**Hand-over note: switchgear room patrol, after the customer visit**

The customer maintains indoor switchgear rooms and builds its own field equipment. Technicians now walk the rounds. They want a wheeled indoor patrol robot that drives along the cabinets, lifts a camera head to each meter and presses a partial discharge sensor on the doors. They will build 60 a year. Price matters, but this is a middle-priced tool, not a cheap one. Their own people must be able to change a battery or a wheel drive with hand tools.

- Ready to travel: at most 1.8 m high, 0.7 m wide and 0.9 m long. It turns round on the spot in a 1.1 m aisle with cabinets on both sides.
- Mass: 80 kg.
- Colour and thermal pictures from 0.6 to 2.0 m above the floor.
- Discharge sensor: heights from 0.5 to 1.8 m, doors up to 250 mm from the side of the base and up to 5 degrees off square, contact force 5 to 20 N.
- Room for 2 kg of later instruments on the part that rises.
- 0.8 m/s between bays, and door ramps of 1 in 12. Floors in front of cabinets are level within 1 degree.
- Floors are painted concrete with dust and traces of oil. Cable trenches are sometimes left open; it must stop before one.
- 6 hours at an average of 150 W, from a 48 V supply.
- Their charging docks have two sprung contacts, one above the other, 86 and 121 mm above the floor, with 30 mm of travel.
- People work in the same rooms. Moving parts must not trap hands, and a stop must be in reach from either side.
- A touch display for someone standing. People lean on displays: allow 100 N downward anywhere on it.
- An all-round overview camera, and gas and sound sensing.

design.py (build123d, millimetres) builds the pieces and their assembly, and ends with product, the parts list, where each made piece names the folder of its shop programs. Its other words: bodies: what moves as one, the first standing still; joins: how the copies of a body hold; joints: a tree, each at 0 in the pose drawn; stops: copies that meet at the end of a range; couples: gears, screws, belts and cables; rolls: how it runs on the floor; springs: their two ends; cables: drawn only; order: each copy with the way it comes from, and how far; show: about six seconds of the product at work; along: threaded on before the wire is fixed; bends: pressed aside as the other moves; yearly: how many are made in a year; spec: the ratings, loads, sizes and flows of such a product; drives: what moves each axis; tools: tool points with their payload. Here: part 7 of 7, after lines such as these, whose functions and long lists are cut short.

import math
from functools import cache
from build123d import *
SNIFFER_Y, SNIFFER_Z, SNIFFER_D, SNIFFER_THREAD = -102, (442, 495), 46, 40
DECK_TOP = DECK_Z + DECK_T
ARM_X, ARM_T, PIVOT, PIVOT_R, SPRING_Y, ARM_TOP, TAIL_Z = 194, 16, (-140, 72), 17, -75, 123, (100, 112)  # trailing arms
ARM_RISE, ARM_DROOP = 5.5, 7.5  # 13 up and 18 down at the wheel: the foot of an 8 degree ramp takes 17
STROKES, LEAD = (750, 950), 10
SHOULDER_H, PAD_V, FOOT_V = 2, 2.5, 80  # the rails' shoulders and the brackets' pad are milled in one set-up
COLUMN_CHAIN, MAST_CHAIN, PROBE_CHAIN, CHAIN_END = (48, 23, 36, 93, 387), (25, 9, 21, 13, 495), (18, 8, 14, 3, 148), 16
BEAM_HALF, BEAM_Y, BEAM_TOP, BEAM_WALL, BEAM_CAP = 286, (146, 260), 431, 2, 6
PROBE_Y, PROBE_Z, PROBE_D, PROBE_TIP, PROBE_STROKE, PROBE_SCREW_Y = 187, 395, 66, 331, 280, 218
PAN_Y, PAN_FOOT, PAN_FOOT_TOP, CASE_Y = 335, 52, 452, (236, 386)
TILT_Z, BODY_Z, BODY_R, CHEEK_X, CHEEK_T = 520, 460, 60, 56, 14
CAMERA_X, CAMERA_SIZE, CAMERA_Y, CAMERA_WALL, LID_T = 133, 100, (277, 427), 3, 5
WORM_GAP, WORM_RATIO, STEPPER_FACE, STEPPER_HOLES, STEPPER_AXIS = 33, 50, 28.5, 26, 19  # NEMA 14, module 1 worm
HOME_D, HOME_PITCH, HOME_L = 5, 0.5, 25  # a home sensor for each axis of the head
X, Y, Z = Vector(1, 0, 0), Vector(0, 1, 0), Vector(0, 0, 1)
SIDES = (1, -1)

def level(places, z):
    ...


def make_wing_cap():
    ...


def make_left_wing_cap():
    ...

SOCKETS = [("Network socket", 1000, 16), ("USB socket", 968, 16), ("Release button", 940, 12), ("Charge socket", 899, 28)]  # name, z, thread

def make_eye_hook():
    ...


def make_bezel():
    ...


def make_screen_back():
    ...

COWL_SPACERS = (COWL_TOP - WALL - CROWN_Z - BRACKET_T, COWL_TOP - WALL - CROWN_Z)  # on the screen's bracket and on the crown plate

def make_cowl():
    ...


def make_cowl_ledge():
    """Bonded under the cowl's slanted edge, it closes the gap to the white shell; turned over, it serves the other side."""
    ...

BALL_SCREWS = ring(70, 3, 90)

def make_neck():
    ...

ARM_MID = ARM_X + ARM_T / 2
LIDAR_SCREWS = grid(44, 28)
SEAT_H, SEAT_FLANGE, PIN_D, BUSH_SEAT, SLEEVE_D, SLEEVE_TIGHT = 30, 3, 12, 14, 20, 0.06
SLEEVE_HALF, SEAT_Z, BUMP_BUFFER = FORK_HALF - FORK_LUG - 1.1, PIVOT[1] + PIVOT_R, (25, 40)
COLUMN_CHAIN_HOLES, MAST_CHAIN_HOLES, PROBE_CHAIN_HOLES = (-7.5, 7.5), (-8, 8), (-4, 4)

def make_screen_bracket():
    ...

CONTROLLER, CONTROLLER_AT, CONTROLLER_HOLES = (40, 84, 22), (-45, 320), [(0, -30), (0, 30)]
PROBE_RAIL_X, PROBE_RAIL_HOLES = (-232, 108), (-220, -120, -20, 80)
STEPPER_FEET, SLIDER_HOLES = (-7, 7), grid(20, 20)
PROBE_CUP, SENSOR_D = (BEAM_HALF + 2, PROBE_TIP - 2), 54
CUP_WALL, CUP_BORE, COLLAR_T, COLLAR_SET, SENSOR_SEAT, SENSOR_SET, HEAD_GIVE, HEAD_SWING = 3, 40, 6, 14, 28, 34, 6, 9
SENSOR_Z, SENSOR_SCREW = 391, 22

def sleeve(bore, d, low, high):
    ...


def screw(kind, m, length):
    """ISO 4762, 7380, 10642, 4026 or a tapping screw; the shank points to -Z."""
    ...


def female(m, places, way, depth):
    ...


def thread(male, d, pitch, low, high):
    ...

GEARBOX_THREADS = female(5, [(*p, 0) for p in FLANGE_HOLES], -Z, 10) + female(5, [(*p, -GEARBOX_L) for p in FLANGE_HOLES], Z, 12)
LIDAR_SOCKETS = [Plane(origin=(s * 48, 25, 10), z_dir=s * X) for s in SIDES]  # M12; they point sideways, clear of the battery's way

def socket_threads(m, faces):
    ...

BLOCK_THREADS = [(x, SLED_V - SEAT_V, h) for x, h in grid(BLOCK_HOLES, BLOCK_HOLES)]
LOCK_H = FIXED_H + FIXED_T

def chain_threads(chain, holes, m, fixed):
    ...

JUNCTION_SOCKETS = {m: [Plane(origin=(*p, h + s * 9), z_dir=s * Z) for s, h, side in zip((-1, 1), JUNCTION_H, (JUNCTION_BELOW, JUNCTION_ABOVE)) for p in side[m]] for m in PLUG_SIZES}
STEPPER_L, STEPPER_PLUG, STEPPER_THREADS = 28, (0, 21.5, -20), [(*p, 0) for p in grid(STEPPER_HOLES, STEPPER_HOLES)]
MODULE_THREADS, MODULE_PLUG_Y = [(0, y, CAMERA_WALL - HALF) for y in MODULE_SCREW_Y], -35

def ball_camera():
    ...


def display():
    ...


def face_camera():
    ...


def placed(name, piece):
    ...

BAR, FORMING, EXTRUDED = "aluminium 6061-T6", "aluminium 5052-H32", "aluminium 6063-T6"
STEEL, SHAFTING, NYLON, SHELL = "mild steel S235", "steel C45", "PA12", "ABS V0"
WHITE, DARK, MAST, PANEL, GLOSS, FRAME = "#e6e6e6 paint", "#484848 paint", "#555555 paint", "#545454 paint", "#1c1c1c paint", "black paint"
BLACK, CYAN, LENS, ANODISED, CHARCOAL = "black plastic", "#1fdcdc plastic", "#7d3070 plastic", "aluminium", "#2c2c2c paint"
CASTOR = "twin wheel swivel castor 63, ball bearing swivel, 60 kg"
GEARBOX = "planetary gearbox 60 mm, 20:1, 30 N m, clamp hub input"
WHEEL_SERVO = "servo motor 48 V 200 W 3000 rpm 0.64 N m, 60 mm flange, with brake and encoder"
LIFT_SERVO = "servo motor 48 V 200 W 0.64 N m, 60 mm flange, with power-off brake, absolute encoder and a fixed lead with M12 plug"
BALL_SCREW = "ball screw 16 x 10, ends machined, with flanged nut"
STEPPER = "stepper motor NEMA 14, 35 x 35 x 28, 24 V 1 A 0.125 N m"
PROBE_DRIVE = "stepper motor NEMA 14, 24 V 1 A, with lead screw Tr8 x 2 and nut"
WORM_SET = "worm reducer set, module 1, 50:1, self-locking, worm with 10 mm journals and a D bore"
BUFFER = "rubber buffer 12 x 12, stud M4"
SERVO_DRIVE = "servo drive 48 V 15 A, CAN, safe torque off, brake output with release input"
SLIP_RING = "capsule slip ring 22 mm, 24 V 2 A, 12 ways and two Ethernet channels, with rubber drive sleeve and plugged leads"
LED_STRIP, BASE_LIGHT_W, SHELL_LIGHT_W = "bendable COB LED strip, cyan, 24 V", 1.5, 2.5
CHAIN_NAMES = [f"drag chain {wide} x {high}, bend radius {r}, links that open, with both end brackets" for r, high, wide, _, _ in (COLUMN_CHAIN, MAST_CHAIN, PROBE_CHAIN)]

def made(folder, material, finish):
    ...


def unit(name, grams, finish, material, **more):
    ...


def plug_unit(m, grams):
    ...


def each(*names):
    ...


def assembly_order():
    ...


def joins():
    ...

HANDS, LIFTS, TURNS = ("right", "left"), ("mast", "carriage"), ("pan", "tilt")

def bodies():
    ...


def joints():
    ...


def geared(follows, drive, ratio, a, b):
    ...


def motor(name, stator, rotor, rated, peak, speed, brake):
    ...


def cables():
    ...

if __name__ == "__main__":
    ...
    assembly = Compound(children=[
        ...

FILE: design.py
        *placed("Eye hook", make_eye_hook()),  # Eye hook
        *placed("Eye nut", sleeve(32, 40, 0, 5)),  # Eye nut
        *placed("Wing cap", make_wing_cap()),  # Wing cap
        *placed("Left wing cap", make_left_wing_cap()),  # Left wing cap
        *placed("Cowl", make_cowl()),  # Cowl
        *placed("Cowl ledge", make_cowl_ledge()),  # Cowl ledge
        *placed("Front cowl spacer", sleeve(5.3, 12, 0, COWL_SPACERS[0])),  # Front cowl spacer
        *placed("Rear cowl spacer", sleeve(5.3, 12, 0, COWL_SPACERS[1])),  # Rear cowl spacer
        *placed("Cowl screw", screw("ISO7380", 5, 25)),  # Cowl screw
        *placed("Neck", make_neck()),  # Neck
        *placed("Neck screw", screw("TAPPING", 4.2, 13)),  # Neck screw
        *placed("Ball camera", ball_camera()),  # Ball camera
        *placed("Dome screw", screw("ISO7380", 4, 12)),  # Dome screw
        *placed("Screen bracket", make_screen_bracket()),  # Screen bracket
        *placed("Screen back", make_screen_back()),  # Screen back
        *placed("Screen insert", sleeve(4, 5, -8, 0)),  # Screen insert
        *placed("Screen screw", screw("ISO7380", 4, 12)),  # Screen screw
        *placed("Bezel", make_bezel()),  # Bezel
        *placed("Bezel screw", screw("TAPPING", 3.5, 16)),  # Bezel screw
        *placed("Display", display()),  # Display
        *placed("Face camera", face_camera()),  # Face camera
        *placed("Face lens", sleeve(0, 9, -4, -3)),  # Face lens
    ])

product = {
    "name": "Indoor power room patrol robot",
    "yearly": 60,
    "pieces": {
        "Chassis plate": made("chassis_plate", FORMING, FRAME),
        "Castor bridge": made("castor_bridge", FORMING, FRAME),
        "Girder": made("girder", FORMING, FRAME),
        "Bulkhead": made("bulkhead", FORMING, FRAME),
        "Cover tab": made("cover_tab", FORMING, FRAME),
        "Hatch tab": made("hatch_tab", FORMING, FRAME),
        "Castor plate": unit(CASTOR, 170, "zinc steel", "steel"),
        "Castor fork": unit(CASTOR, 150, "light grey paint", "aluminium"),
        "Castor wheel": unit(CASTOR, 150, BLACK, "PA6"),
        "Castor nut": {"bought": "ISO7040 M6"},
        "Castor screw": {"bought": "ISO7380 M6x16"},
        "Bumper": unit("safety edge, EPDM, formed to the rim, 24 V two channels", 330, "#262626 rubber", "rubber EPDM"),
        "Skid": made("skid", NYLON, "#c8c8c8 plastic"),
        "Skid screw": {"bought": "ISO4762 M4x12"},
        "Drop sensor": unit("optical floor sensor M18, 24 V 0.5 W, background suppression, M8 socket", 20, "light grey plastic", "plastic", threads=thread(True, 18, 1, 2, 28)),
        "Drop sensor nut": unit("panel nut M18x1", 2, BLACK, "PA6", threads=thread(False, 18, 1, 0, 5)),
        "Deck": made("deck", BAR, ANODISED),
        "Deck screw": {"bought": "ISO7380 M5x20"},
        "Battery": unit("LiFePO4 battery 48 V 24 Ah with protection board (BMS), thermistor, fused charge port and lifting strap", 10500, "#2a4d8f plastic", "plastic"),
        "Battery strap": made("battery_strap", FORMING, ANODISED),
        "Battery pad": unit("foam pad 30 x 30 x 6, self-adhesive", 1, "black rubber", "foam"),
        "Strap screw": {"bought": "ISO7380 M5x10"},
        "Main fuse": unit("fuse holder with MIDI fuse 58 V 40 A", 45, BLACK, "plastic"),
        "Fuse nut": {"bought": "CLINCH M4"},
        "Fuse screw": {"bought": "ISO7380 M4x6"},
        "Wheel drive": unit(SERVO_DRIVE, 300, "black paint", "aluminium"),
        "Drive screw": {"bought": "ISO7380 M4x8"},
        "Lidar stand": made("lidar_stand", FORMING, ANODISED),
        "Stand nut": {"bought": "CLINCH M4"},
        "Stand screw": {"bought": "ISO7380 M4x8"},
        "Lidar": unit("safety laser scanner 24 V 4 W, two OSSD outputs, switched fields, Ethernet", 260, "#2c1c1c plastic", "plastic", threads=female(4, level(LIDAR_SCREWS, 0), Z, 10) + socket_threads(12, LIDAR_SOCKETS)),
        "Lidar plug": plug_unit(12, 10),
        "Front lidar screw": {"bought": "ISO7380 M4x10"},
        "Rear lidar screw": {"bought": "ISO7380 M4x16"},
        "Charge block": made("charge_block", NYLON, "grey paint"),
        "Charge block screw": {"bought": "TAPPING 4.2x16"},
        "Contact": made("contact", "copper", "nickel"),
        "Contact screw": {"bought": "ISO10642 M4x20"},
        "Contact sleeve": unit("flanged brass spacer 4.2 x 8 x 8", 4, "brass", "brass"),
        "Contact lug": unit("ring lug M4 for 2.5 mm2, tinned", 1, "nickel", "copper"),
        "Contact washer": {"bought": "DIN137 M4"},
        "Contact nut": {"bought": "ISO10511 M4"},
        "Pivot fork": made("pivot_fork", BAR, ANODISED),
        "Fork screw": {"bought": "ISO7380 M5x16"},
        "Pivot pin": made("pivot_pin", SHAFTING, "zinc steel"),
        "Pivot clip": {"bought": "DIN6799 9"},
        "Droop buffer": unit(BUFFER, 5, "black rubber", "rubber", threads=thread(True, 4, 0.7, 0, -6)),
        "Bump buffer": unit("rubber buffer 25 x 40, stud M5", 30, "black rubber", "rubber", threads=thread(True, 5, 0.8, 0, -8)),
        "Drive arm": made("drive_arm", BAR, ANODISED),
        "Pivot sleeve": made("pivot_sleeve", SHAFTING, "blackened steel"),
        "Pivot bush": unit("flanged plain bush 12 x 14 x 12", 3, "#c9b93a plastic", "acetal (POM)"),
        "Spring seat": made("spring_seat", "acetal (POM)", BLACK),
        "Upper spring seat": made("spring_seat", "acetal (POM)", BLACK),
        "Seat screw": {"bought": "ISO4762 M5x45"},
        "Upper seat screw": {"bought": "ISO7380 M5x20"},
        "Arm spring": made("arm_spring", "spring steel", "yellow paint"),
        "Spring cap": made("spring_cap", BAR, ANODISED),
        "Spring cap screw": {"bought": "ISO7380 M6x25"},
        "Gearbox case": unit(GEARBOX, 620, "aluminium", "aluminium", threads=GEARBOX_THREADS),
        "Gearbox input": unit(GEARBOX, 80, "steel", "steel"),
        "Gearbox output": unit(GEARBOX, 290, "steel", "steel"),
        "Wheel servo stator": unit(WHEEL_SERVO, 950, "black paint", "aluminium"),
        "Wheel servo encoder": unit(WHEEL_SERVO, 70, BLACK, "plastic"),
        "Wheel servo rotor": unit(WHEEL_SERVO, 280, "steel", "steel"),
        "Wheel servo screw": {"bought": "ISO4762 M5x16"},
        "Bearing housing": made("bearing_housing", BAR, ANODISED),
        "Housing screw": {"bought": "ISO4762 M5x30"},
        "Wheel bearing inner": {"bought": "BEARING 6004"},
        "Wheel bearing outer": {"bought": "BEARING 6004"},
        "Bearing clip": unit("circlip DIN 472 42 x 1.75", 5, "blackened steel", "spring steel"),
        "Axle": made("axle", SHAFTING, "blackened steel"),
        "Hub key": unit("parallel key DIN 6885 A 5 x 5 x 14", 3, "steel", "steel"),
        "Wheel hub": made("wheel_hub", BAR, "aluminium"),
        "Tyre": made("tyre", "rubber NBR", "#222222 rubber"),
        "Hub washer": unit("washer 6.4 x 24 x 2", 7, "zinc steel", "steel"),
        "Hub screw": {"bought": "ISO7380 M6x12"},
        "Wheel cap": made("wheel_cap", NYLON, "#b4b4b4 paint"),
        "Cap screw": {"bought": "ISO10642 M3x16", "finish": "blackened steel"},
        "Lift profile": made("lift_profile", EXTRUDED, ANODISED),
        "Stage foot": made("stage_foot", BAR, ANODISED),
        "Profile screw": {"bought": "ISO4762 M6x20"},
        "Column screw": {"bought": "ISO4762 M5x35"},
        "Rear column screw": {"bought": "ISO4762 M5x20"},
        "Gusset": made("gusset", BAR, ANODISED),
        "Gusset screw": {"bought": "ISO7380 M4x12"},
        "Gusset foot screw": {"bought": "ISO4762 M5x16"},
        "Lift rail": unit("linear guide rail 15 x 12.5 x 1180", 1450, "steel", "steel"),
        "Rail screw": {"bought": "ISO4762 M4x14"},
        "Rail block": unit("linear guide ball block, size 15 low, with wipers", 150, "steel", "steel", threads=female(4, BLOCK_THREADS, -Y, 6)),
        "Foot bearing inner": {"bought": "BEARING 6000"},
        "Foot bearing outer": {"bought": "BEARING 6000"},
        "Thrust block": made("thrust_block", BAR, ANODISED),
        "Thrust bearing inner": unit("angular contact ball bearing 7001, 12 x 28 x 8", 6, "steel", "steel"),
        "Thrust bearing outer": unit("angular contact ball bearing 7001, 12 x 28 x 8", 17, "steel", "steel"),
        "Retainer": made("retainer", STEEL, "zinc steel"),
        "Retainer screw": {"bought": "ISO4762 M4x10"},
        "Ball screw": unit(BALL_SCREW, 1450, "steel", "steel", threads=thread(True, 12, 1, LOCK_H - 1, LOCK_H + 9)),
        "Ball nut": unit(BALL_SCREW, 170, "steel", "steel"),
        "Lock nut": unit("bearing lock nut M12x1", 10, "blackened steel", "steel", threads=thread(False, 12, 1, 0, 8)),
        "Coupling": unit("jaw coupling 30 x 34, clamp hubs 10 and 14", 50, "aluminium", "aluminium"),
        "Motor plate": made("motor_plate", BAR, ANODISED),
        "Bracket dowel": {"bought": "ISO2338 4x10"},
        "Thrust block screw": {"bought": "ISO7380 M5x16"},
        "Motor plate screw": {"bought": "ISO7380 M5x16"},
        "Lift servo stator": unit(LIFT_SERVO, 950, "black paint", "aluminium"),
        "Lift servo encoder": unit(LIFT_SERVO, 70, BLACK, "plastic"),
        "Lift servo rotor": unit(LIFT_SERVO, 280, "steel", "steel"),
        "Lift servo screw": {"bought": "ISO4762 M5x16"},
        "Nut block": made("nut_block", BAR, ANODISED),
        "Nut screw": {"bought": "ISO4762 M5x20"},
        "Low buffer": unit(BUFFER, 5, "black rubber", "rubber", threads=thread(True, 4, 0.7, 0, -6)),
        "High buffer": unit(BUFFER, 5, "black rubber", "rubber", threads=thread(True, 4, 0.7, 0, -6)),
        "Limit switch": unit("flat inductive proximity sensor 18 x 30 x 10, 24 V, 5 mm on all metals", 12, "orange plastic", "plastic"),
        "Switch nut": {"bought": "CLINCH M3"},
        "Switch screw": {"bought": "ISO4762 M3x12"},
        "Way grommet": unit("split rubber grommet, oblong 18 x 46 x 20", 4, "black rubber", "rubber NBR"),
        "Entry grommet": unit("split rubber grommet, oblong 20 x 37 x 3", 2, "black rubber", "rubber NBR"),
        "Mast sled": made("mast_sled", BAR, ANODISED),
        "Lead duct": made("lead_duct", NYLON, BLACK),
        "Duct screw": {"bought": "TAPPING 2.9x13"},
        "Carriage": made("carriage", BAR, CHARCOAL),
        "Lead strap": made("lead_strap", FORMING, "aluminium"),
        "Lead strap screw": {"bought": "ISO7380 M3x8"},
        "Block screw": {"bought": "ISO4762 M4x10"},
        "Nut block screw": {"bought": "ISO4762 M5x12"},
        "Mast screw": {"bought": "ISO7380 M5x16"},
        "Mast dowel": {"bought": "ISO2338 4x10"},
        "Crown plate": made("crown_plate", BAR, ANODISED),
        "Crown plate screw": {"bought": "ISO4762 M6x20"},
        "Mast cap": made("mast_cap", BAR, MAST),
        "Mast cap screw": {"bought": "ISO10642 M6x20", "finish": "blackened steel"},
        "Cover block": made("cover_block", BAR, "aluminium"),
        "Cover block screw": {"bought": "ISO4762 M4x16"},
        "Mast cover": made("mast_cover", FORMING, MAST),
        "Left mast cover": made("left_mast_cover", FORMING, MAST),
        "Mast cover screw": {"bought": "ISO7380 M3x8", "finish": "blackened steel"},
        "Brush strip": unit("brush strip 12 x 1.5, self-adhesive back", 20, BLACK, "PA6", flexible=True),
        "Junction box": unit("sensor and power junction box 48 V 10 A, five M12 and six M8 sockets", 110, "grey plastic", "plastic", threads=socket_threads(12, JUNCTION_SOCKETS[12]) + socket_threads(8, JUNCTION_SOCKETS[8])),
        "Junction screw": {"bought": "ISO4762 M4x10"},
        "Junction plug": plug_unit(12, 10),
        "Small junction plug": plug_unit(8, 4),
        "Wire saddle": unit("wire saddle 12 x 18 on a foot, for an M4 screw", 3, BLACK, "PA6"),
        "Saddle screw": {"bought": "ISO7380 M4x8"},
        "Column chain": unit(CHAIN_NAMES[0], 270, BLACK, "PA6", threads=chain_threads(COLUMN_CHAIN, COLUMN_CHAIN_HOLES, 4, True)),
        "Column chain end": unit(CHAIN_NAMES[0], 15, BLACK, "PA6", threads=chain_threads(COLUMN_CHAIN, COLUMN_CHAIN_HOLES, 4, False)),
        "Chain arm": made("chain_arm", BAR, "aluminium"),
        "Chain arm screw": {"bought": "ISO7380 M4x16"},
        "Column chain screw": {"bought": "ISO7380 M4x20"},
        "Sled ear screw": {"bought": "ISO4762 M4x16"},
        "Mast chain": unit(CHAIN_NAMES[1], 70, BLACK, "PA6", threads=chain_threads(MAST_CHAIN, MAST_CHAIN_HOLES, 3, True)),
        "Mast chain end": unit(CHAIN_NAMES[1], 4, BLACK, "PA6", threads=chain_threads(MAST_CHAIN, MAST_CHAIN_HOLES, 3, False)),
        "Chain anchor": made("chain_anchor", FORMING, "aluminium"),
        "Anchor screw": {"bought": "ISO7380 M4x8"},
        "Mast chain screw": {"bought": "ISO7380 M3x10"},
        "Carriage ear screw": {"bought": "ISO4762 M3x12"},
        "Side guard": made("side_guard", FORMING, MAST),
        "Left side guard": made("left_side_guard", FORMING, MAST),
        "Middle guard": made("middle_guard", FORMING, MAST),
        "Guard standoff": unit("hexagon spacer M4 x 80, tapped at both ends", 8, "aluminium", "aluminium", threads=thread(False, 4, 0.7, 0, 12) + thread(False, 4, 0.7, FOOT_V, FOOT_V - 12)),
        "Standoff screw": {"bought": "ISO7380 M4x16"},
        "Guard screw": {"bought": "ISO7380 M4x8"},
        "Guard foot screw": {"bought": "ISO7380 M3x8"},
        "Middle guard screw": {"bought": "ISO7380 M3x8"},
        "Mast pad": unit("safety bumper 238 x 83 x 20, foam, 24 V two channels, 14 of overtravel", 110, "#262626 rubber", "foam"),
        "Cross bar": made("cross_bar", BAR, "aluminium"),
        "Tray": made("tray", FORMING, ANODISED),
        "Tray screw": {"bought": "ISO7380 M4x12"},
        "Charge diode": unit("redundancy module 60 V 20 A, a diode and a fuse for each of two inputs", 110, "aluminium", "aluminium"),
        "Brake battery": unit("DC backup supply 24 V 1 A with NiMH pack 0.3 Ah and charger", 160, "grey plastic", "plastic"),
        "Contactor": unit("DC contactor 48 V 50 A, coil 48 V with diode", 280, BLACK, "plastic"),
        "Lift drive": unit(SERVO_DRIVE, 260, "black paint", "aluminium"),
        "Converter 24 V": unit("DC converter 48 V to 24 V 8 A", 280, "aluminium", "aluminium"),
        "Converter 12 V": unit("DC converter 48 V to 12 V 10 A", 280, "aluminium", "aluminium"),
        "Computer": unit("fanless industrial computer 12 V 35 W", 1300, "dark grey paint", "aluminium"),
        "Router": unit("PoE switch and Wi-Fi router 24 V 6 W", 300, "#2a4d8f paint", "aluminium"),
        "Inclinometer": unit("two-axis inclinometer 24 V 0.5 W, gyro-compensated, for an upright face, two OSSD outputs set to 2 degrees", 45, BLACK, "plastic"),
        "Unit screw": {"bought": "ISO7380 M4x8"},
        "Unit nut": {"bought": "CLINCH M4"},
        "DIN rail": unit("DIN rail 35 x 7.5 x 170", 55, "zinc steel", "steel"),
        "DIN nut": {"bought": "CLINCH M4"},
        "DIN screw": {"bought": "ISO7380 M4x6"},
        "Safety relay": unit("configurable safety relay 24 V 2.5 W, 22 terminals of two channels, delayed outputs 4 A, monitored reset, with DIN rail clip", 300, "yellow plastic", "plastic"),
        "Terminal block": unit("fused distribution terminal block 48 V 40 A, with 0 V bar and DIN rail clip", 130, "grey plastic", "plastic"),
        "Fuse block": unit("fuse block 24 V 10 A, six ways with slow fuses 2 A, with 0 V bar and DIN rail clip", 70, "grey plastic", "plastic"),
        "Control fuse": unit("fuse holder for 10 mm2 with fuse 10 x 38, 80 V 2 A, with DIN rail clip", 45, "grey plastic", "plastic"),
        "Interface board": made("interface_board", "FR4", "green plastic"),
        "Board standoff": {"bought": "STANDOFF M3x8"},
        "Board screw": {"bought": "ISO7380 M3x8"},
        "Bow": made("bow", FORMING, "aluminium"),
        "Bow screw": {"bought": "ISO7380 M4x6"},
        "Blade": made("blade", BAR, CHARCOAL),
        "Blade screw": {"bought": "ISO10642 M5x12"},
        "Lead shroud": made("lead_shroud", NYLON, BLACK),
        "Shroud screw": {"bought": "ISO4762 M3x8", "finish": "blackened steel"},
        "Shelf": made("shelf", BAR, WHITE),
        "Shelf screw": {"bought": "ISO4762 M6x25"},
        "Shelf pad": unit("safety bumper 140 x 288 x 10, foam on a stiff back, 24 V two channels, 7 of overtravel", 120, "#dcdcdc rubber", "foam"),
        "Beam pad": unit("safety bumper 215 x 120 x 10, foam, self-adhesive, 24 V two channels, 7 of overtravel", 45, "#dcdcdc rubber", "foam"),
        "Beam": made("beam", EXTRUDED, WHITE),
        "Beam screw": {"bought": "ISO7380 M5x10"},
        "Beam cap": made("beam_cap", BAR, WHITE),
        "Probe cap": made("probe_cap", BAR, WHITE),
        "Beam cap screw": {"bought": "ISO10642 M3x12", "finish": "zinc steel"},
        "Beam plug": unit("rubber blanking plug 14", 1, "dark grey rubber", "rubber NBR"),
        "Probe bush": made("probe_bush", "acetal (POM)", "white plastic"),
        "Probe rail": unit("miniature guide rail 12 x 8 x 340, tapped from below", 220, "steel", "steel", threads=female(3, [(x, 0, 0) for x in PROBE_RAIL_HOLES], Z, 8)),
        "Probe block": unit("miniature guide ball block, size 12 long", 54, "steel", "steel", threads=female(3, level(SLIDER_HOLES, 13), -Z, 4)),
        "Slider": made("slider", BAR, ANODISED),
        "Slider screw": {"bought": "ISO4762 M3x8"},
        "Probe bracket": made("stepper_bracket", BAR, ANODISED),
        "Beam floor screw": {"bought": "ISO10642 M3x10"},
        "Probe motor": unit(PROBE_DRIVE, 120, "black paint", "steel", threads=female(3, STEPPER_THREADS, -Z, 5)),
        "Probe lead screw": unit(PROBE_DRIVE, 140, "steel", "steel"),
        "Probe nut": unit(PROBE_DRIVE, 14, "brass", "brass"),
        "Probe motor screw": {"bought": "ISO7380 M3x10"},
        "Probe nut screw": {"bought": "ISO4762 M3x12"},
        "Probe bearing inner": {"bought": "BEARING 608"},
        "Probe bearing outer": {"bought": "BEARING 608"},
        "Probe rod": made("probe_rod", BAR, ANODISED),
        "Probe chain": unit(CHAIN_NAMES[2], 12, BLACK, "PA6", threads=chain_threads(PROBE_CHAIN, PROBE_CHAIN_HOLES, 3, True)),
        "Probe chain end": unit(CHAIN_NAMES[2], 2, BLACK, "PA6"),
        "Probe chain screw": {"bought": "ISO7380 M3x14"},
        "Home sensor": unit("inductive proximity sensor M5 x 0.5 x 25, 24 V, 1.5 mm on all metals", 4, "steel", "steel", threads=thread(True, HOME_D, HOME_PITCH, 0, -HOME_L)),
        "Probe head": made("probe_head", "acetal (POM)", "#e6e6e6 plastic"),
        "Probe collar": made("probe_collar", BAR, ANODISED),
        "Collar screw": {"bought": "ISO4026 M3x5"},
        "Probe spring": made("probe_spring", "spring steel", "zinc steel"),
        "Sensor screw": {"bought": "ISO4026 M4x5"},
        "Discharge sensor": unit("TEV and ultrasonic partial discharge sensor 12 V 1 W with contact switch and M8 socket", 110, "#0c0c0c plastic", "plastic"),
        "Head controller": unit("three-axis stepper drive 24 V 1.5 A with Ethernet hub, separate motor supply, home inputs and 12 V outputs", 110, "black paint", "aluminium", threads=female(4, level(CONTROLLER_HOLES, 0), Z, 9)),
        "Controller screw": {"bought": "ISO7380 M4x12"},
        "Pan case": made("pan_case", NYLON, WHITE),
        "Case screw": {"bought": "ISO4762 M5x90"},
        "Depth camera": unit("depth camera 12 V 3 W", 140, "#3c3c3c plastic", "plastic", threads=female(4, [(s * SENSOR_SCREW, 0, 0) for s in SIDES], Z, 9)),
        "Depth camera screw": {"bought": "ISO7380 M4x10"},
        "Pan foot": made("pan_foot", BAR, CHARCOAL),
        "Pan bearing inner": {"bought": "BEARING 6804"},
        "Pan bearing outer": {"bought": "BEARING 6804"},
        "Pan seal": unit("shaft seal 24 x 32 x 4, NBR lip", 3, "black rubber", "rubber NBR"),
        "Pan shaft": made("pan_shaft", BAR, CHARCOAL),
        "Slip ring": unit(SLIP_RING, 35, BLACK, "plastic"),
        "Slip ring rotor": unit(SLIP_RING, 10, "black rubber", "rubber NBR"),
        "Slip ring screw": {"bought": "ISO7380 M3x8"},
        "Pan stop pin": {"bought": "ISO2338 4x12"},
        "Tilt stop pin": {"bought": "ISO2338 4x12"},
        "Worm housing": made("worm_housing", BAR, ANODISED),
        "Housing dowel": {"bought": "ISO2338 4x10"},
        "Worm bearing inner": {"bought": "BEARING 6800"},
        "Worm bearing outer": {"bought": "BEARING 6800"},
        "Worm spacer": unit("spacer ring 16 x 19 x 5, shimmed to the bearings", 3, "steel", "steel"),
        "Pan bracket screw": {"bought": "ISO4762 M4x20"},
        "Tilt bracket screw": {"bought": "ISO10642 M4x14"},
        "Stepper stator": unit(STEPPER, 115, "black paint", "steel", threads=female(3, STEPPER_THREADS, -Z, 5)),
        "Stepper rotor": unit(STEPPER, 35, "steel", "steel"),
        "Stepper screw": {"bought": "ISO7380 M3x10"},
        "Worm": unit(WORM_SET, 45, "steel", "steel"),
        "Worm wheel": unit(WORM_SET, 190, "brass", "phosphor bronze", threads=female(4, [(0, 16, 11)], -Y, 6)),
        "Wheel set screw": {"bought": "ISO4026 M4x6"},
        "Body floor": made("body_floor", BAR, WHITE),
        "Floor screw": {"bought": "ISO7380 M4x14"},
        "Head junction": unit("potted distribution board 24 V 2 A with five keyed sockets", 25, BLACK, "plastic"),
        "Head junction screw": {"bought": "ISO7380 M3x14"},
        "Cheek": made("cheek", BAR, WHITE),
        "Cheek screw": {"bought": "ISO4762 M4x16", "finish": "zinc steel"},
        "Cheek dowel": {"bought": "ISO2338 4x20"},
        "Tilt bearing inner": {"bought": "BEARING 6804"},
        "Tilt bearing outer": {"bought": "BEARING 6804"},
        "Tilt seal": unit("shaft seal 24 x 32 x 4, NBR lip", 3, "black rubber", "rubber NBR"),
        "Hood": made("hood", NYLON, WHITE),
        "Hood screw": {"bought": "ISO7380 M3x8", "finish": "zinc steel"},
        "Hood plug": unit("rubber blanking plug 60", 20, "#3c3c3c rubber", "rubber NBR"),
        "Tilt shaft": made("tilt_shaft", BAR, ANODISED),
        "Lead sleeve": unit("split rubber sleeve 4 x 13 x 10", 1.5, "black rubber", "rubber NBR"),
        "Camera hub": made("camera_hub", BAR, CHARCOAL),
        "Hub set screw": {"bought": "ISO4026 M4x12"},
        "Camera hub screw": {"bought": "ISO10642 M3x16"},
        "Grommet": unit("split rubber grommet 11 x 14 x 3", 1, "black rubber", "rubber NBR"),
        "Thermal housing": made("thermal_housing", EXTRUDED, WHITE),
        "Zoom housing": made("zoom_housing", EXTRUDED, WHITE),
        "Thermal camera": unit("thermal camera module 640 x 512, 12 V 3 W", 260, "black paint", "aluminium", threads=female(4, MODULE_THREADS, Z, 9)),
        "Zoom camera": unit("zoom block camera 30x, 12 V 5 W", 280, "aluminium", "aluminium", threads=female(4, MODULE_THREADS, Z, 9)),
        "Module screw": {"bought": "ISO7380 M4x10"},
        "Front lid": made("front_lid", NYLON, WHITE),
        "Rear lid": made("rear_lid", NYLON, WHITE),
        "Thermal window": unit("germanium window 40 x 1.5", 10, LENS, "glass"),
        "Zoom window": unit("coated glass window 40 x 1.5", 5, "clear", "glass"),
        "Lid screw": {"bought": "TAPPING 2.9x13"},
        "Sun shield": made("sun_shield", FORMING, WHITE),
        "Shield spacer": unit("nylon spacer 3.2 x 8 x 10", 1, BLACK, "PA6"),
        "Shield screw": {"bought": "TAPPING 2.9x22"},
        "Rear cover": made("rear_cover", SHELL, WHITE),
        "Sonar pod": made("sonar_pod", NYLON, WHITE),
        "Sonar": unit("ultrasonic range sensor 24 V 0.5 W", 35, "#3c3c3c plastic", "plastic"),
        "Front cover": made("front_cover", SHELL, WHITE),
        "Lidar window": made("lidar_window", "acrylic", "#2a2a2a plastic"),
        "Slot liner": made("slot_liner", NYLON, BLACK),
        "Look-ahead sensor": unit("laser time-of-flight distance sensor, class 1, 24 V 0.7 W, range 1.5 m, window output, with lead and M8 plug", 15, BLACK, "plastic"),
        "Look-ahead screw": {"bought": "TAPPING 2.9x22"},
        "Base diffuser": made("base_diffuser", NYLON, CYAN),
        "Left base diffuser": made("left_base_diffuser", NYLON, CYAN),
        "Base light": unit(f"{LED_STRIP}, {BASE_LIGHT_W} W", 3, "white plastic", "plastic"),
        "Left base light": unit(f"{LED_STRIP}, {BASE_LIGHT_W} W", 3, "white plastic", "plastic"),
        "Fender": made("fender", NYLON, WHITE),
        "Fender insert": {"bought": "INSERT M4x8"},
        "Fender screw": {"bought": "ISO7380 M4x12"},
        "Hatch": made("hatch", SHELL, WHITE),
        "Rear cover screw": {"bought": "ISO7380 M4x8", "finish": "blackened steel"},
        "Front cover screw": {"bought": "ISO7380 M4x8", "finish": "blackened steel"},
        "Hatch screw": {"bought": "ISO7380 M4x8", "finish": "blackened steel"},
        "Service shell": made("service_shell", SHELL, DARK),
        "Plain shell": made("plain_shell", SHELL, DARK),
        "Low boss": made("low_boss", NYLON, "grey plastic"),
        "Middle boss": made("middle_boss", NYLON, "grey plastic"),
        "High boss": made("high_boss", NYLON, "grey plastic"),
        "Boss insert": {"bought": "INSERT M4x8"},
        "Boss screw": {"bought": "ISO7380 M4x12"},
        "Grip cup": made("grip_cup", NYLON, GLOSS),
        "Left grip cup": made("left_grip_cup", NYLON, GLOSS),
        "Shell diffuser": made("shell_diffuser", NYLON, CYAN),
        "Left shell diffuser": made("left_shell_diffuser", NYLON, CYAN),
        "Shell light": unit(f"{LED_STRIP}, {SHELL_LIGHT_W} W", 6, "white plastic", "plastic"),
        "Left shell light": unit(f"{LED_STRIP}, {SHELL_LIGHT_W} W", 6, "white plastic", "plastic"),
        "Stop button": unit("emergency stop button 22 mm, two NC contacts 24 V 3 A", 55, "#d8262a plastic", "plastic", threads=thread(True, 22, 1, 0, -14)),
        "Main switch": unit("rotary main switch 22 mm, 48 V 5 A", 45, BLACK, "plastic", threads=thread(True, 22, 1, 0, -14)),
        "Start button": unit("push button 22 mm, 24 V 3 A", 35, "#555555 plastic", "plastic", threads=thread(True, 22, 1, 0, -14)),
        "Button nut": unit("panel nut M22x1", 3, BLACK, "PA6", threads=thread(False, 22, 1, 0, 5)),
        "Gas sensor": unit("gas sensor module M40 (ozone, SF6, smoke, humidity) 24 V 0.5 W", 30, "#383838 plastic", "plastic", threads=thread(True, SNIFFER_THREAD, 1.5, 0, -14)),
        "Gas sensor nut": unit("panel nut M40x1.5", 4, BLACK, "PA6", threads=thread(False, SNIFFER_THREAD, 1.5, 0.05, 6)),
        "Sound pickup": unit("microphone pickup 12 V 0.3 W", 55, DARK, "plastic"),
        "Service cup": made("service_cup", NYLON, "#383838 paint"),
        "Network socket": unit("panel socket, Ethernet M16", 20, BLACK, "plastic", threads=thread(True, SOCKETS[0][2], 1, 0, -12)),
        "USB socket": unit("panel socket, USB M16", 20, BLACK, "plastic", threads=thread(True, SOCKETS[1][2], 1, 0, -12)),
        "Release button": unit("brake release push button 12 mm, 24 V 2 A", 20, "#555555 plastic", "plastic", threads=thread(True, SOCKETS[2][2], 1, 0, -12)),
        "Charge socket": unit("capped charging socket 58 V 10 A", 20, "#555555 plastic", "plastic", threads=thread(True, SOCKETS[3][2], 1, 0, -12)),
        "Socket nut": unit("panel nut M16x1", 1, BLACK, "PA6", threads=thread(False, 16, 1, 0, 4)),
        "Release nut": unit("panel nut M12x1", 1, BLACK, "PA6", threads=thread(False, 12, 1, 0, 4)),
        "Charge nut": unit("panel nut M28x1", 1, BLACK, "PA6", threads=thread(False, 28, 1, 0, 4)),
        "Tower shell": made("tower_shell", SHELL, WHITE),
        "Shell screw": {"bought": "ISO10642 M3x8"},
        "Speaker carrier": made("speaker_carrier", NYLON, BLACK),
        "Grille insert": {"bought": "INSERT M3x6"},
        "Speaker": unit("loudspeaker 8 ohm 5 W, 78 mm", 140, BLACK, "steel"),
        "Speaker screw": {"bought": "TAPPING 3.5x13"},
        "Fan": unit("fan 80 x 15, 24 V 2 W", 60, BLACK, "plastic"),
        "Fan screw": {"bought": "TAPPING 3.5x22"},
        "Grille": made("grille", NYLON, PANEL),
        "Grille screw": {"bought": "ISO4762 M3x12", "finish": "blackened steel"},
        "Lower plate": made("lower_plate", FORMING, PANEL),
        "Plate screw": {"bought": "ISO7380 M3x10", "finish": "blackened steel"},
        "Eye camera": unit("panel camera M32, 12 V 2 W", 70, "#303030 plastic", "aluminium", threads=thread(True, 32, 1, 0, -16)),
        "Eye lens": unit("panel camera M32, 12 V 2 W", 3, LENS, "glass"),
        "Eye hook": made("eye_hook", NYLON, BLACK),
        "Eye nut": unit("panel nut M32x1", 5, BLACK, "PA6", threads=thread(False, 32, 1, 0, 5)),
        "Wing cap": made("wing_cap", NYLON, WHITE),
        "Left wing cap": made("left_wing_cap", NYLON, WHITE),
        "Cowl": made("cowl", SHELL, GLOSS),
        "Cowl ledge": made("cowl_ledge", SHELL, GLOSS),
        "Front cowl spacer": unit(f"ABS spacer 5.3 x 12 x {COWL_SPACERS[0]}", 1.2, BLACK, "ABS"),
        "Rear cowl spacer": unit(f"ABS spacer 5.3 x 12 x {COWL_SPACERS[1]}", 1.4, BLACK, "ABS"),
        "Cowl screw": {"bought": "ISO7380 M5x25", "finish": "blackened steel"},
        "Neck": made("neck", NYLON, GLOSS),
        "Neck screw": {"bought": "TAPPING 4.2x13"},
        "Ball camera": unit("panoramic dome camera, PoE 6 W", 650, GLOSS, "plastic", threads=female(4, level(BALL_SCREWS, 0), Z, 10)),
        "Dome screw": {"bought": "ISO7380 M4x12"},
        "Screen bracket": made("screen_bracket", FORMING, ANODISED),
        "Screen back": made("screen_back", NYLON, GLOSS),
        "Screen insert": {"bought": "INSERT M4x8"},
        "Screen screw": {"bought": "ISO7380 M4x12"},
        "Bezel": made("bezel", "ABS", PANEL),
        "Bezel screw": {"bought": "TAPPING 3.5x16", "finish": "blackened steel"},
        "Display": unit("touch display module 15.6 inch, 12 V 12 W", 950, "#404040 plastic", "glass"),
        "Face camera": unit("twin camera bar 5 V 1 W", 25, "#202020 plastic", "plastic"),
        "Face lens": unit("twin camera bar 5 V 1 W", 0.2, LENS, "glass"),
    },
    "bodies": bodies(),
    "joins": joins(),
    "joints": joints(),

    "stops": [stop for k in (0, 1) for stop in (
        {"joint": f"{HANDS[k]} arm", "at": -ARM_DROOP, "between": [f"Drive arm-{k + 1}", f"Droop buffer-{k + 1}"]},
        {"joint": f"{HANDS[k]} arm", "at": ARM_RISE, "between": [f"Drive arm-{k + 1}", f"Bump buffer-{k + 1}"]},
        {"joint": LIFTS[k], "at": 0, "between": [("Mast sled-1", "Carriage-1")[k], f"Low buffer-{2 * k + 1}"]},
        {"joint": LIFTS[k], "at": STROKES[k], "between": [f"Nut block-{k + 1}", f"High buffer-{2 * k + 1}"]},
        {"joint": "probe", "at": k * PROBE_STROKE, "between": ["Slider-1", f"Probe bracket-{k + 1}"]})],
    "springs": [{"copy": f"Arm spring-{k + 1}", "from": [f"{HANDS[k]} arm", (s * ARM_MID, SPRING_Y, SEAT_Z + SEAT_FLANGE)], "to": ["chassis", (s * ARM_MID, SPRING_Y, DECK_TOP - SEAT_FLANGE)]} for k, s in enumerate(SIDES)]
    + [{"copy": "Probe spring-1", "from": ["probe", (PROBE_CUP[0] + CUP_WALL + COLLAR_T, PROBE_Y, PROBE_Z)], "to": ["probe head", (PROBE_CUP[0] + SENSOR_SEAT, PROBE_Y, PROBE_Z)]}],
    "bends": [[brush, blade] for brush in each("Brush strip") for blade in each("Blade", "Lead shroud")],
    "couples": [couple for k in (0, 1) for couple in (
        geared(f"{HANDS[k]} rotor", f"{HANDS[k]} wheel", 20, f"Gearbox input-{k + 1}", f"Gearbox output-{k + 1}"),
        geared(f"{LIFTS[k]} spindle", LIFTS[k], -360 / LEAD, f"Ball screw-{k + 1}", f"Ball nut-{k + 1}"),
        geared(f"{TURNS[k]} rotor", TURNS[k], WORM_RATIO, f"Worm-{k + 1}", f"Worm wheel-{k + 1}"))] + [geared("probe rotor", "probe", -360 / 2, "Probe lead screw-1", "Probe nut-1")],
    "drives": [drive for k in (0, 1) for drive in (
        motor(f"{HANDS[k]} wheel", f"Wheel servo stator-{k + 1}", f"Wheel servo rotor-{k + 1}", 6, 15, 720, True),  # 1 m/s; the drive limits the torque
        motor(LIFTS[k], f"Lift servo stator-{k + 1}", f"Lift servo rotor-{k + 1}", 350, 700, 100, True),  # 0.64 N m on a lead of 10
        motor(TURNS[k], f"Stepper stator-{k + 1}", f"Stepper rotor-{k + 1}", (2, 1.5)[k], 2.2, (60, 45)[k], False))] + [motor("probe", "Probe motor-1", "Probe lead screw-1", 15, 60, 20, False)],
    "tools": [{"on": "Zoom housing-1", "at": (0, CAMERA_Y[1], TILT_Z), "payload_kg": 0}, {"on": "Shelf-1", "at": (0, PAN_Y, BEAM_TOP), "payload_kg": 2}, {"on": "Discharge sensor-1", "at": (PROBE_TIP, PROBE_Y, PROBE_Z), "payload_kg": 0}],
    "rolls": {"along": tuple(Y), "wheels": [[f"{hand} wheel", f"Tyre-{k + 1}"] for k, hand in enumerate(HANDS)] + [[f"castor wheel {n}", f"Castor wheel-{n}"] for n in (1, 2, 3, 4)]},
    "cables": cables(),
    "order": assembly_order(),
    "show": [
        {"move": {"roll": 450}, "seconds": 1.5},
        {"move": {"mast": 500, "carriage": 700, "pan": -80}, "seconds": 2},
        {"move": {"tilt": 30, "probe": PROBE_STROKE}, "seconds": 1.2},
        {"light": True, "seconds": 0.5},
        {"move": {"probe": 0, "tilt": -25, "pan": 70, "mast": STROKES[0], "carriage": STROKES[1]}, "seconds": 1.5},
        {"move": {"mast": 0, "carriage": 0, "pan": 0, "tilt": 0}, "seconds": 2}],
    "spec": {"grams": 80000, "size": [None, None, 1600], "volts": 48, "watts": 150, "run_hours": 6},
}
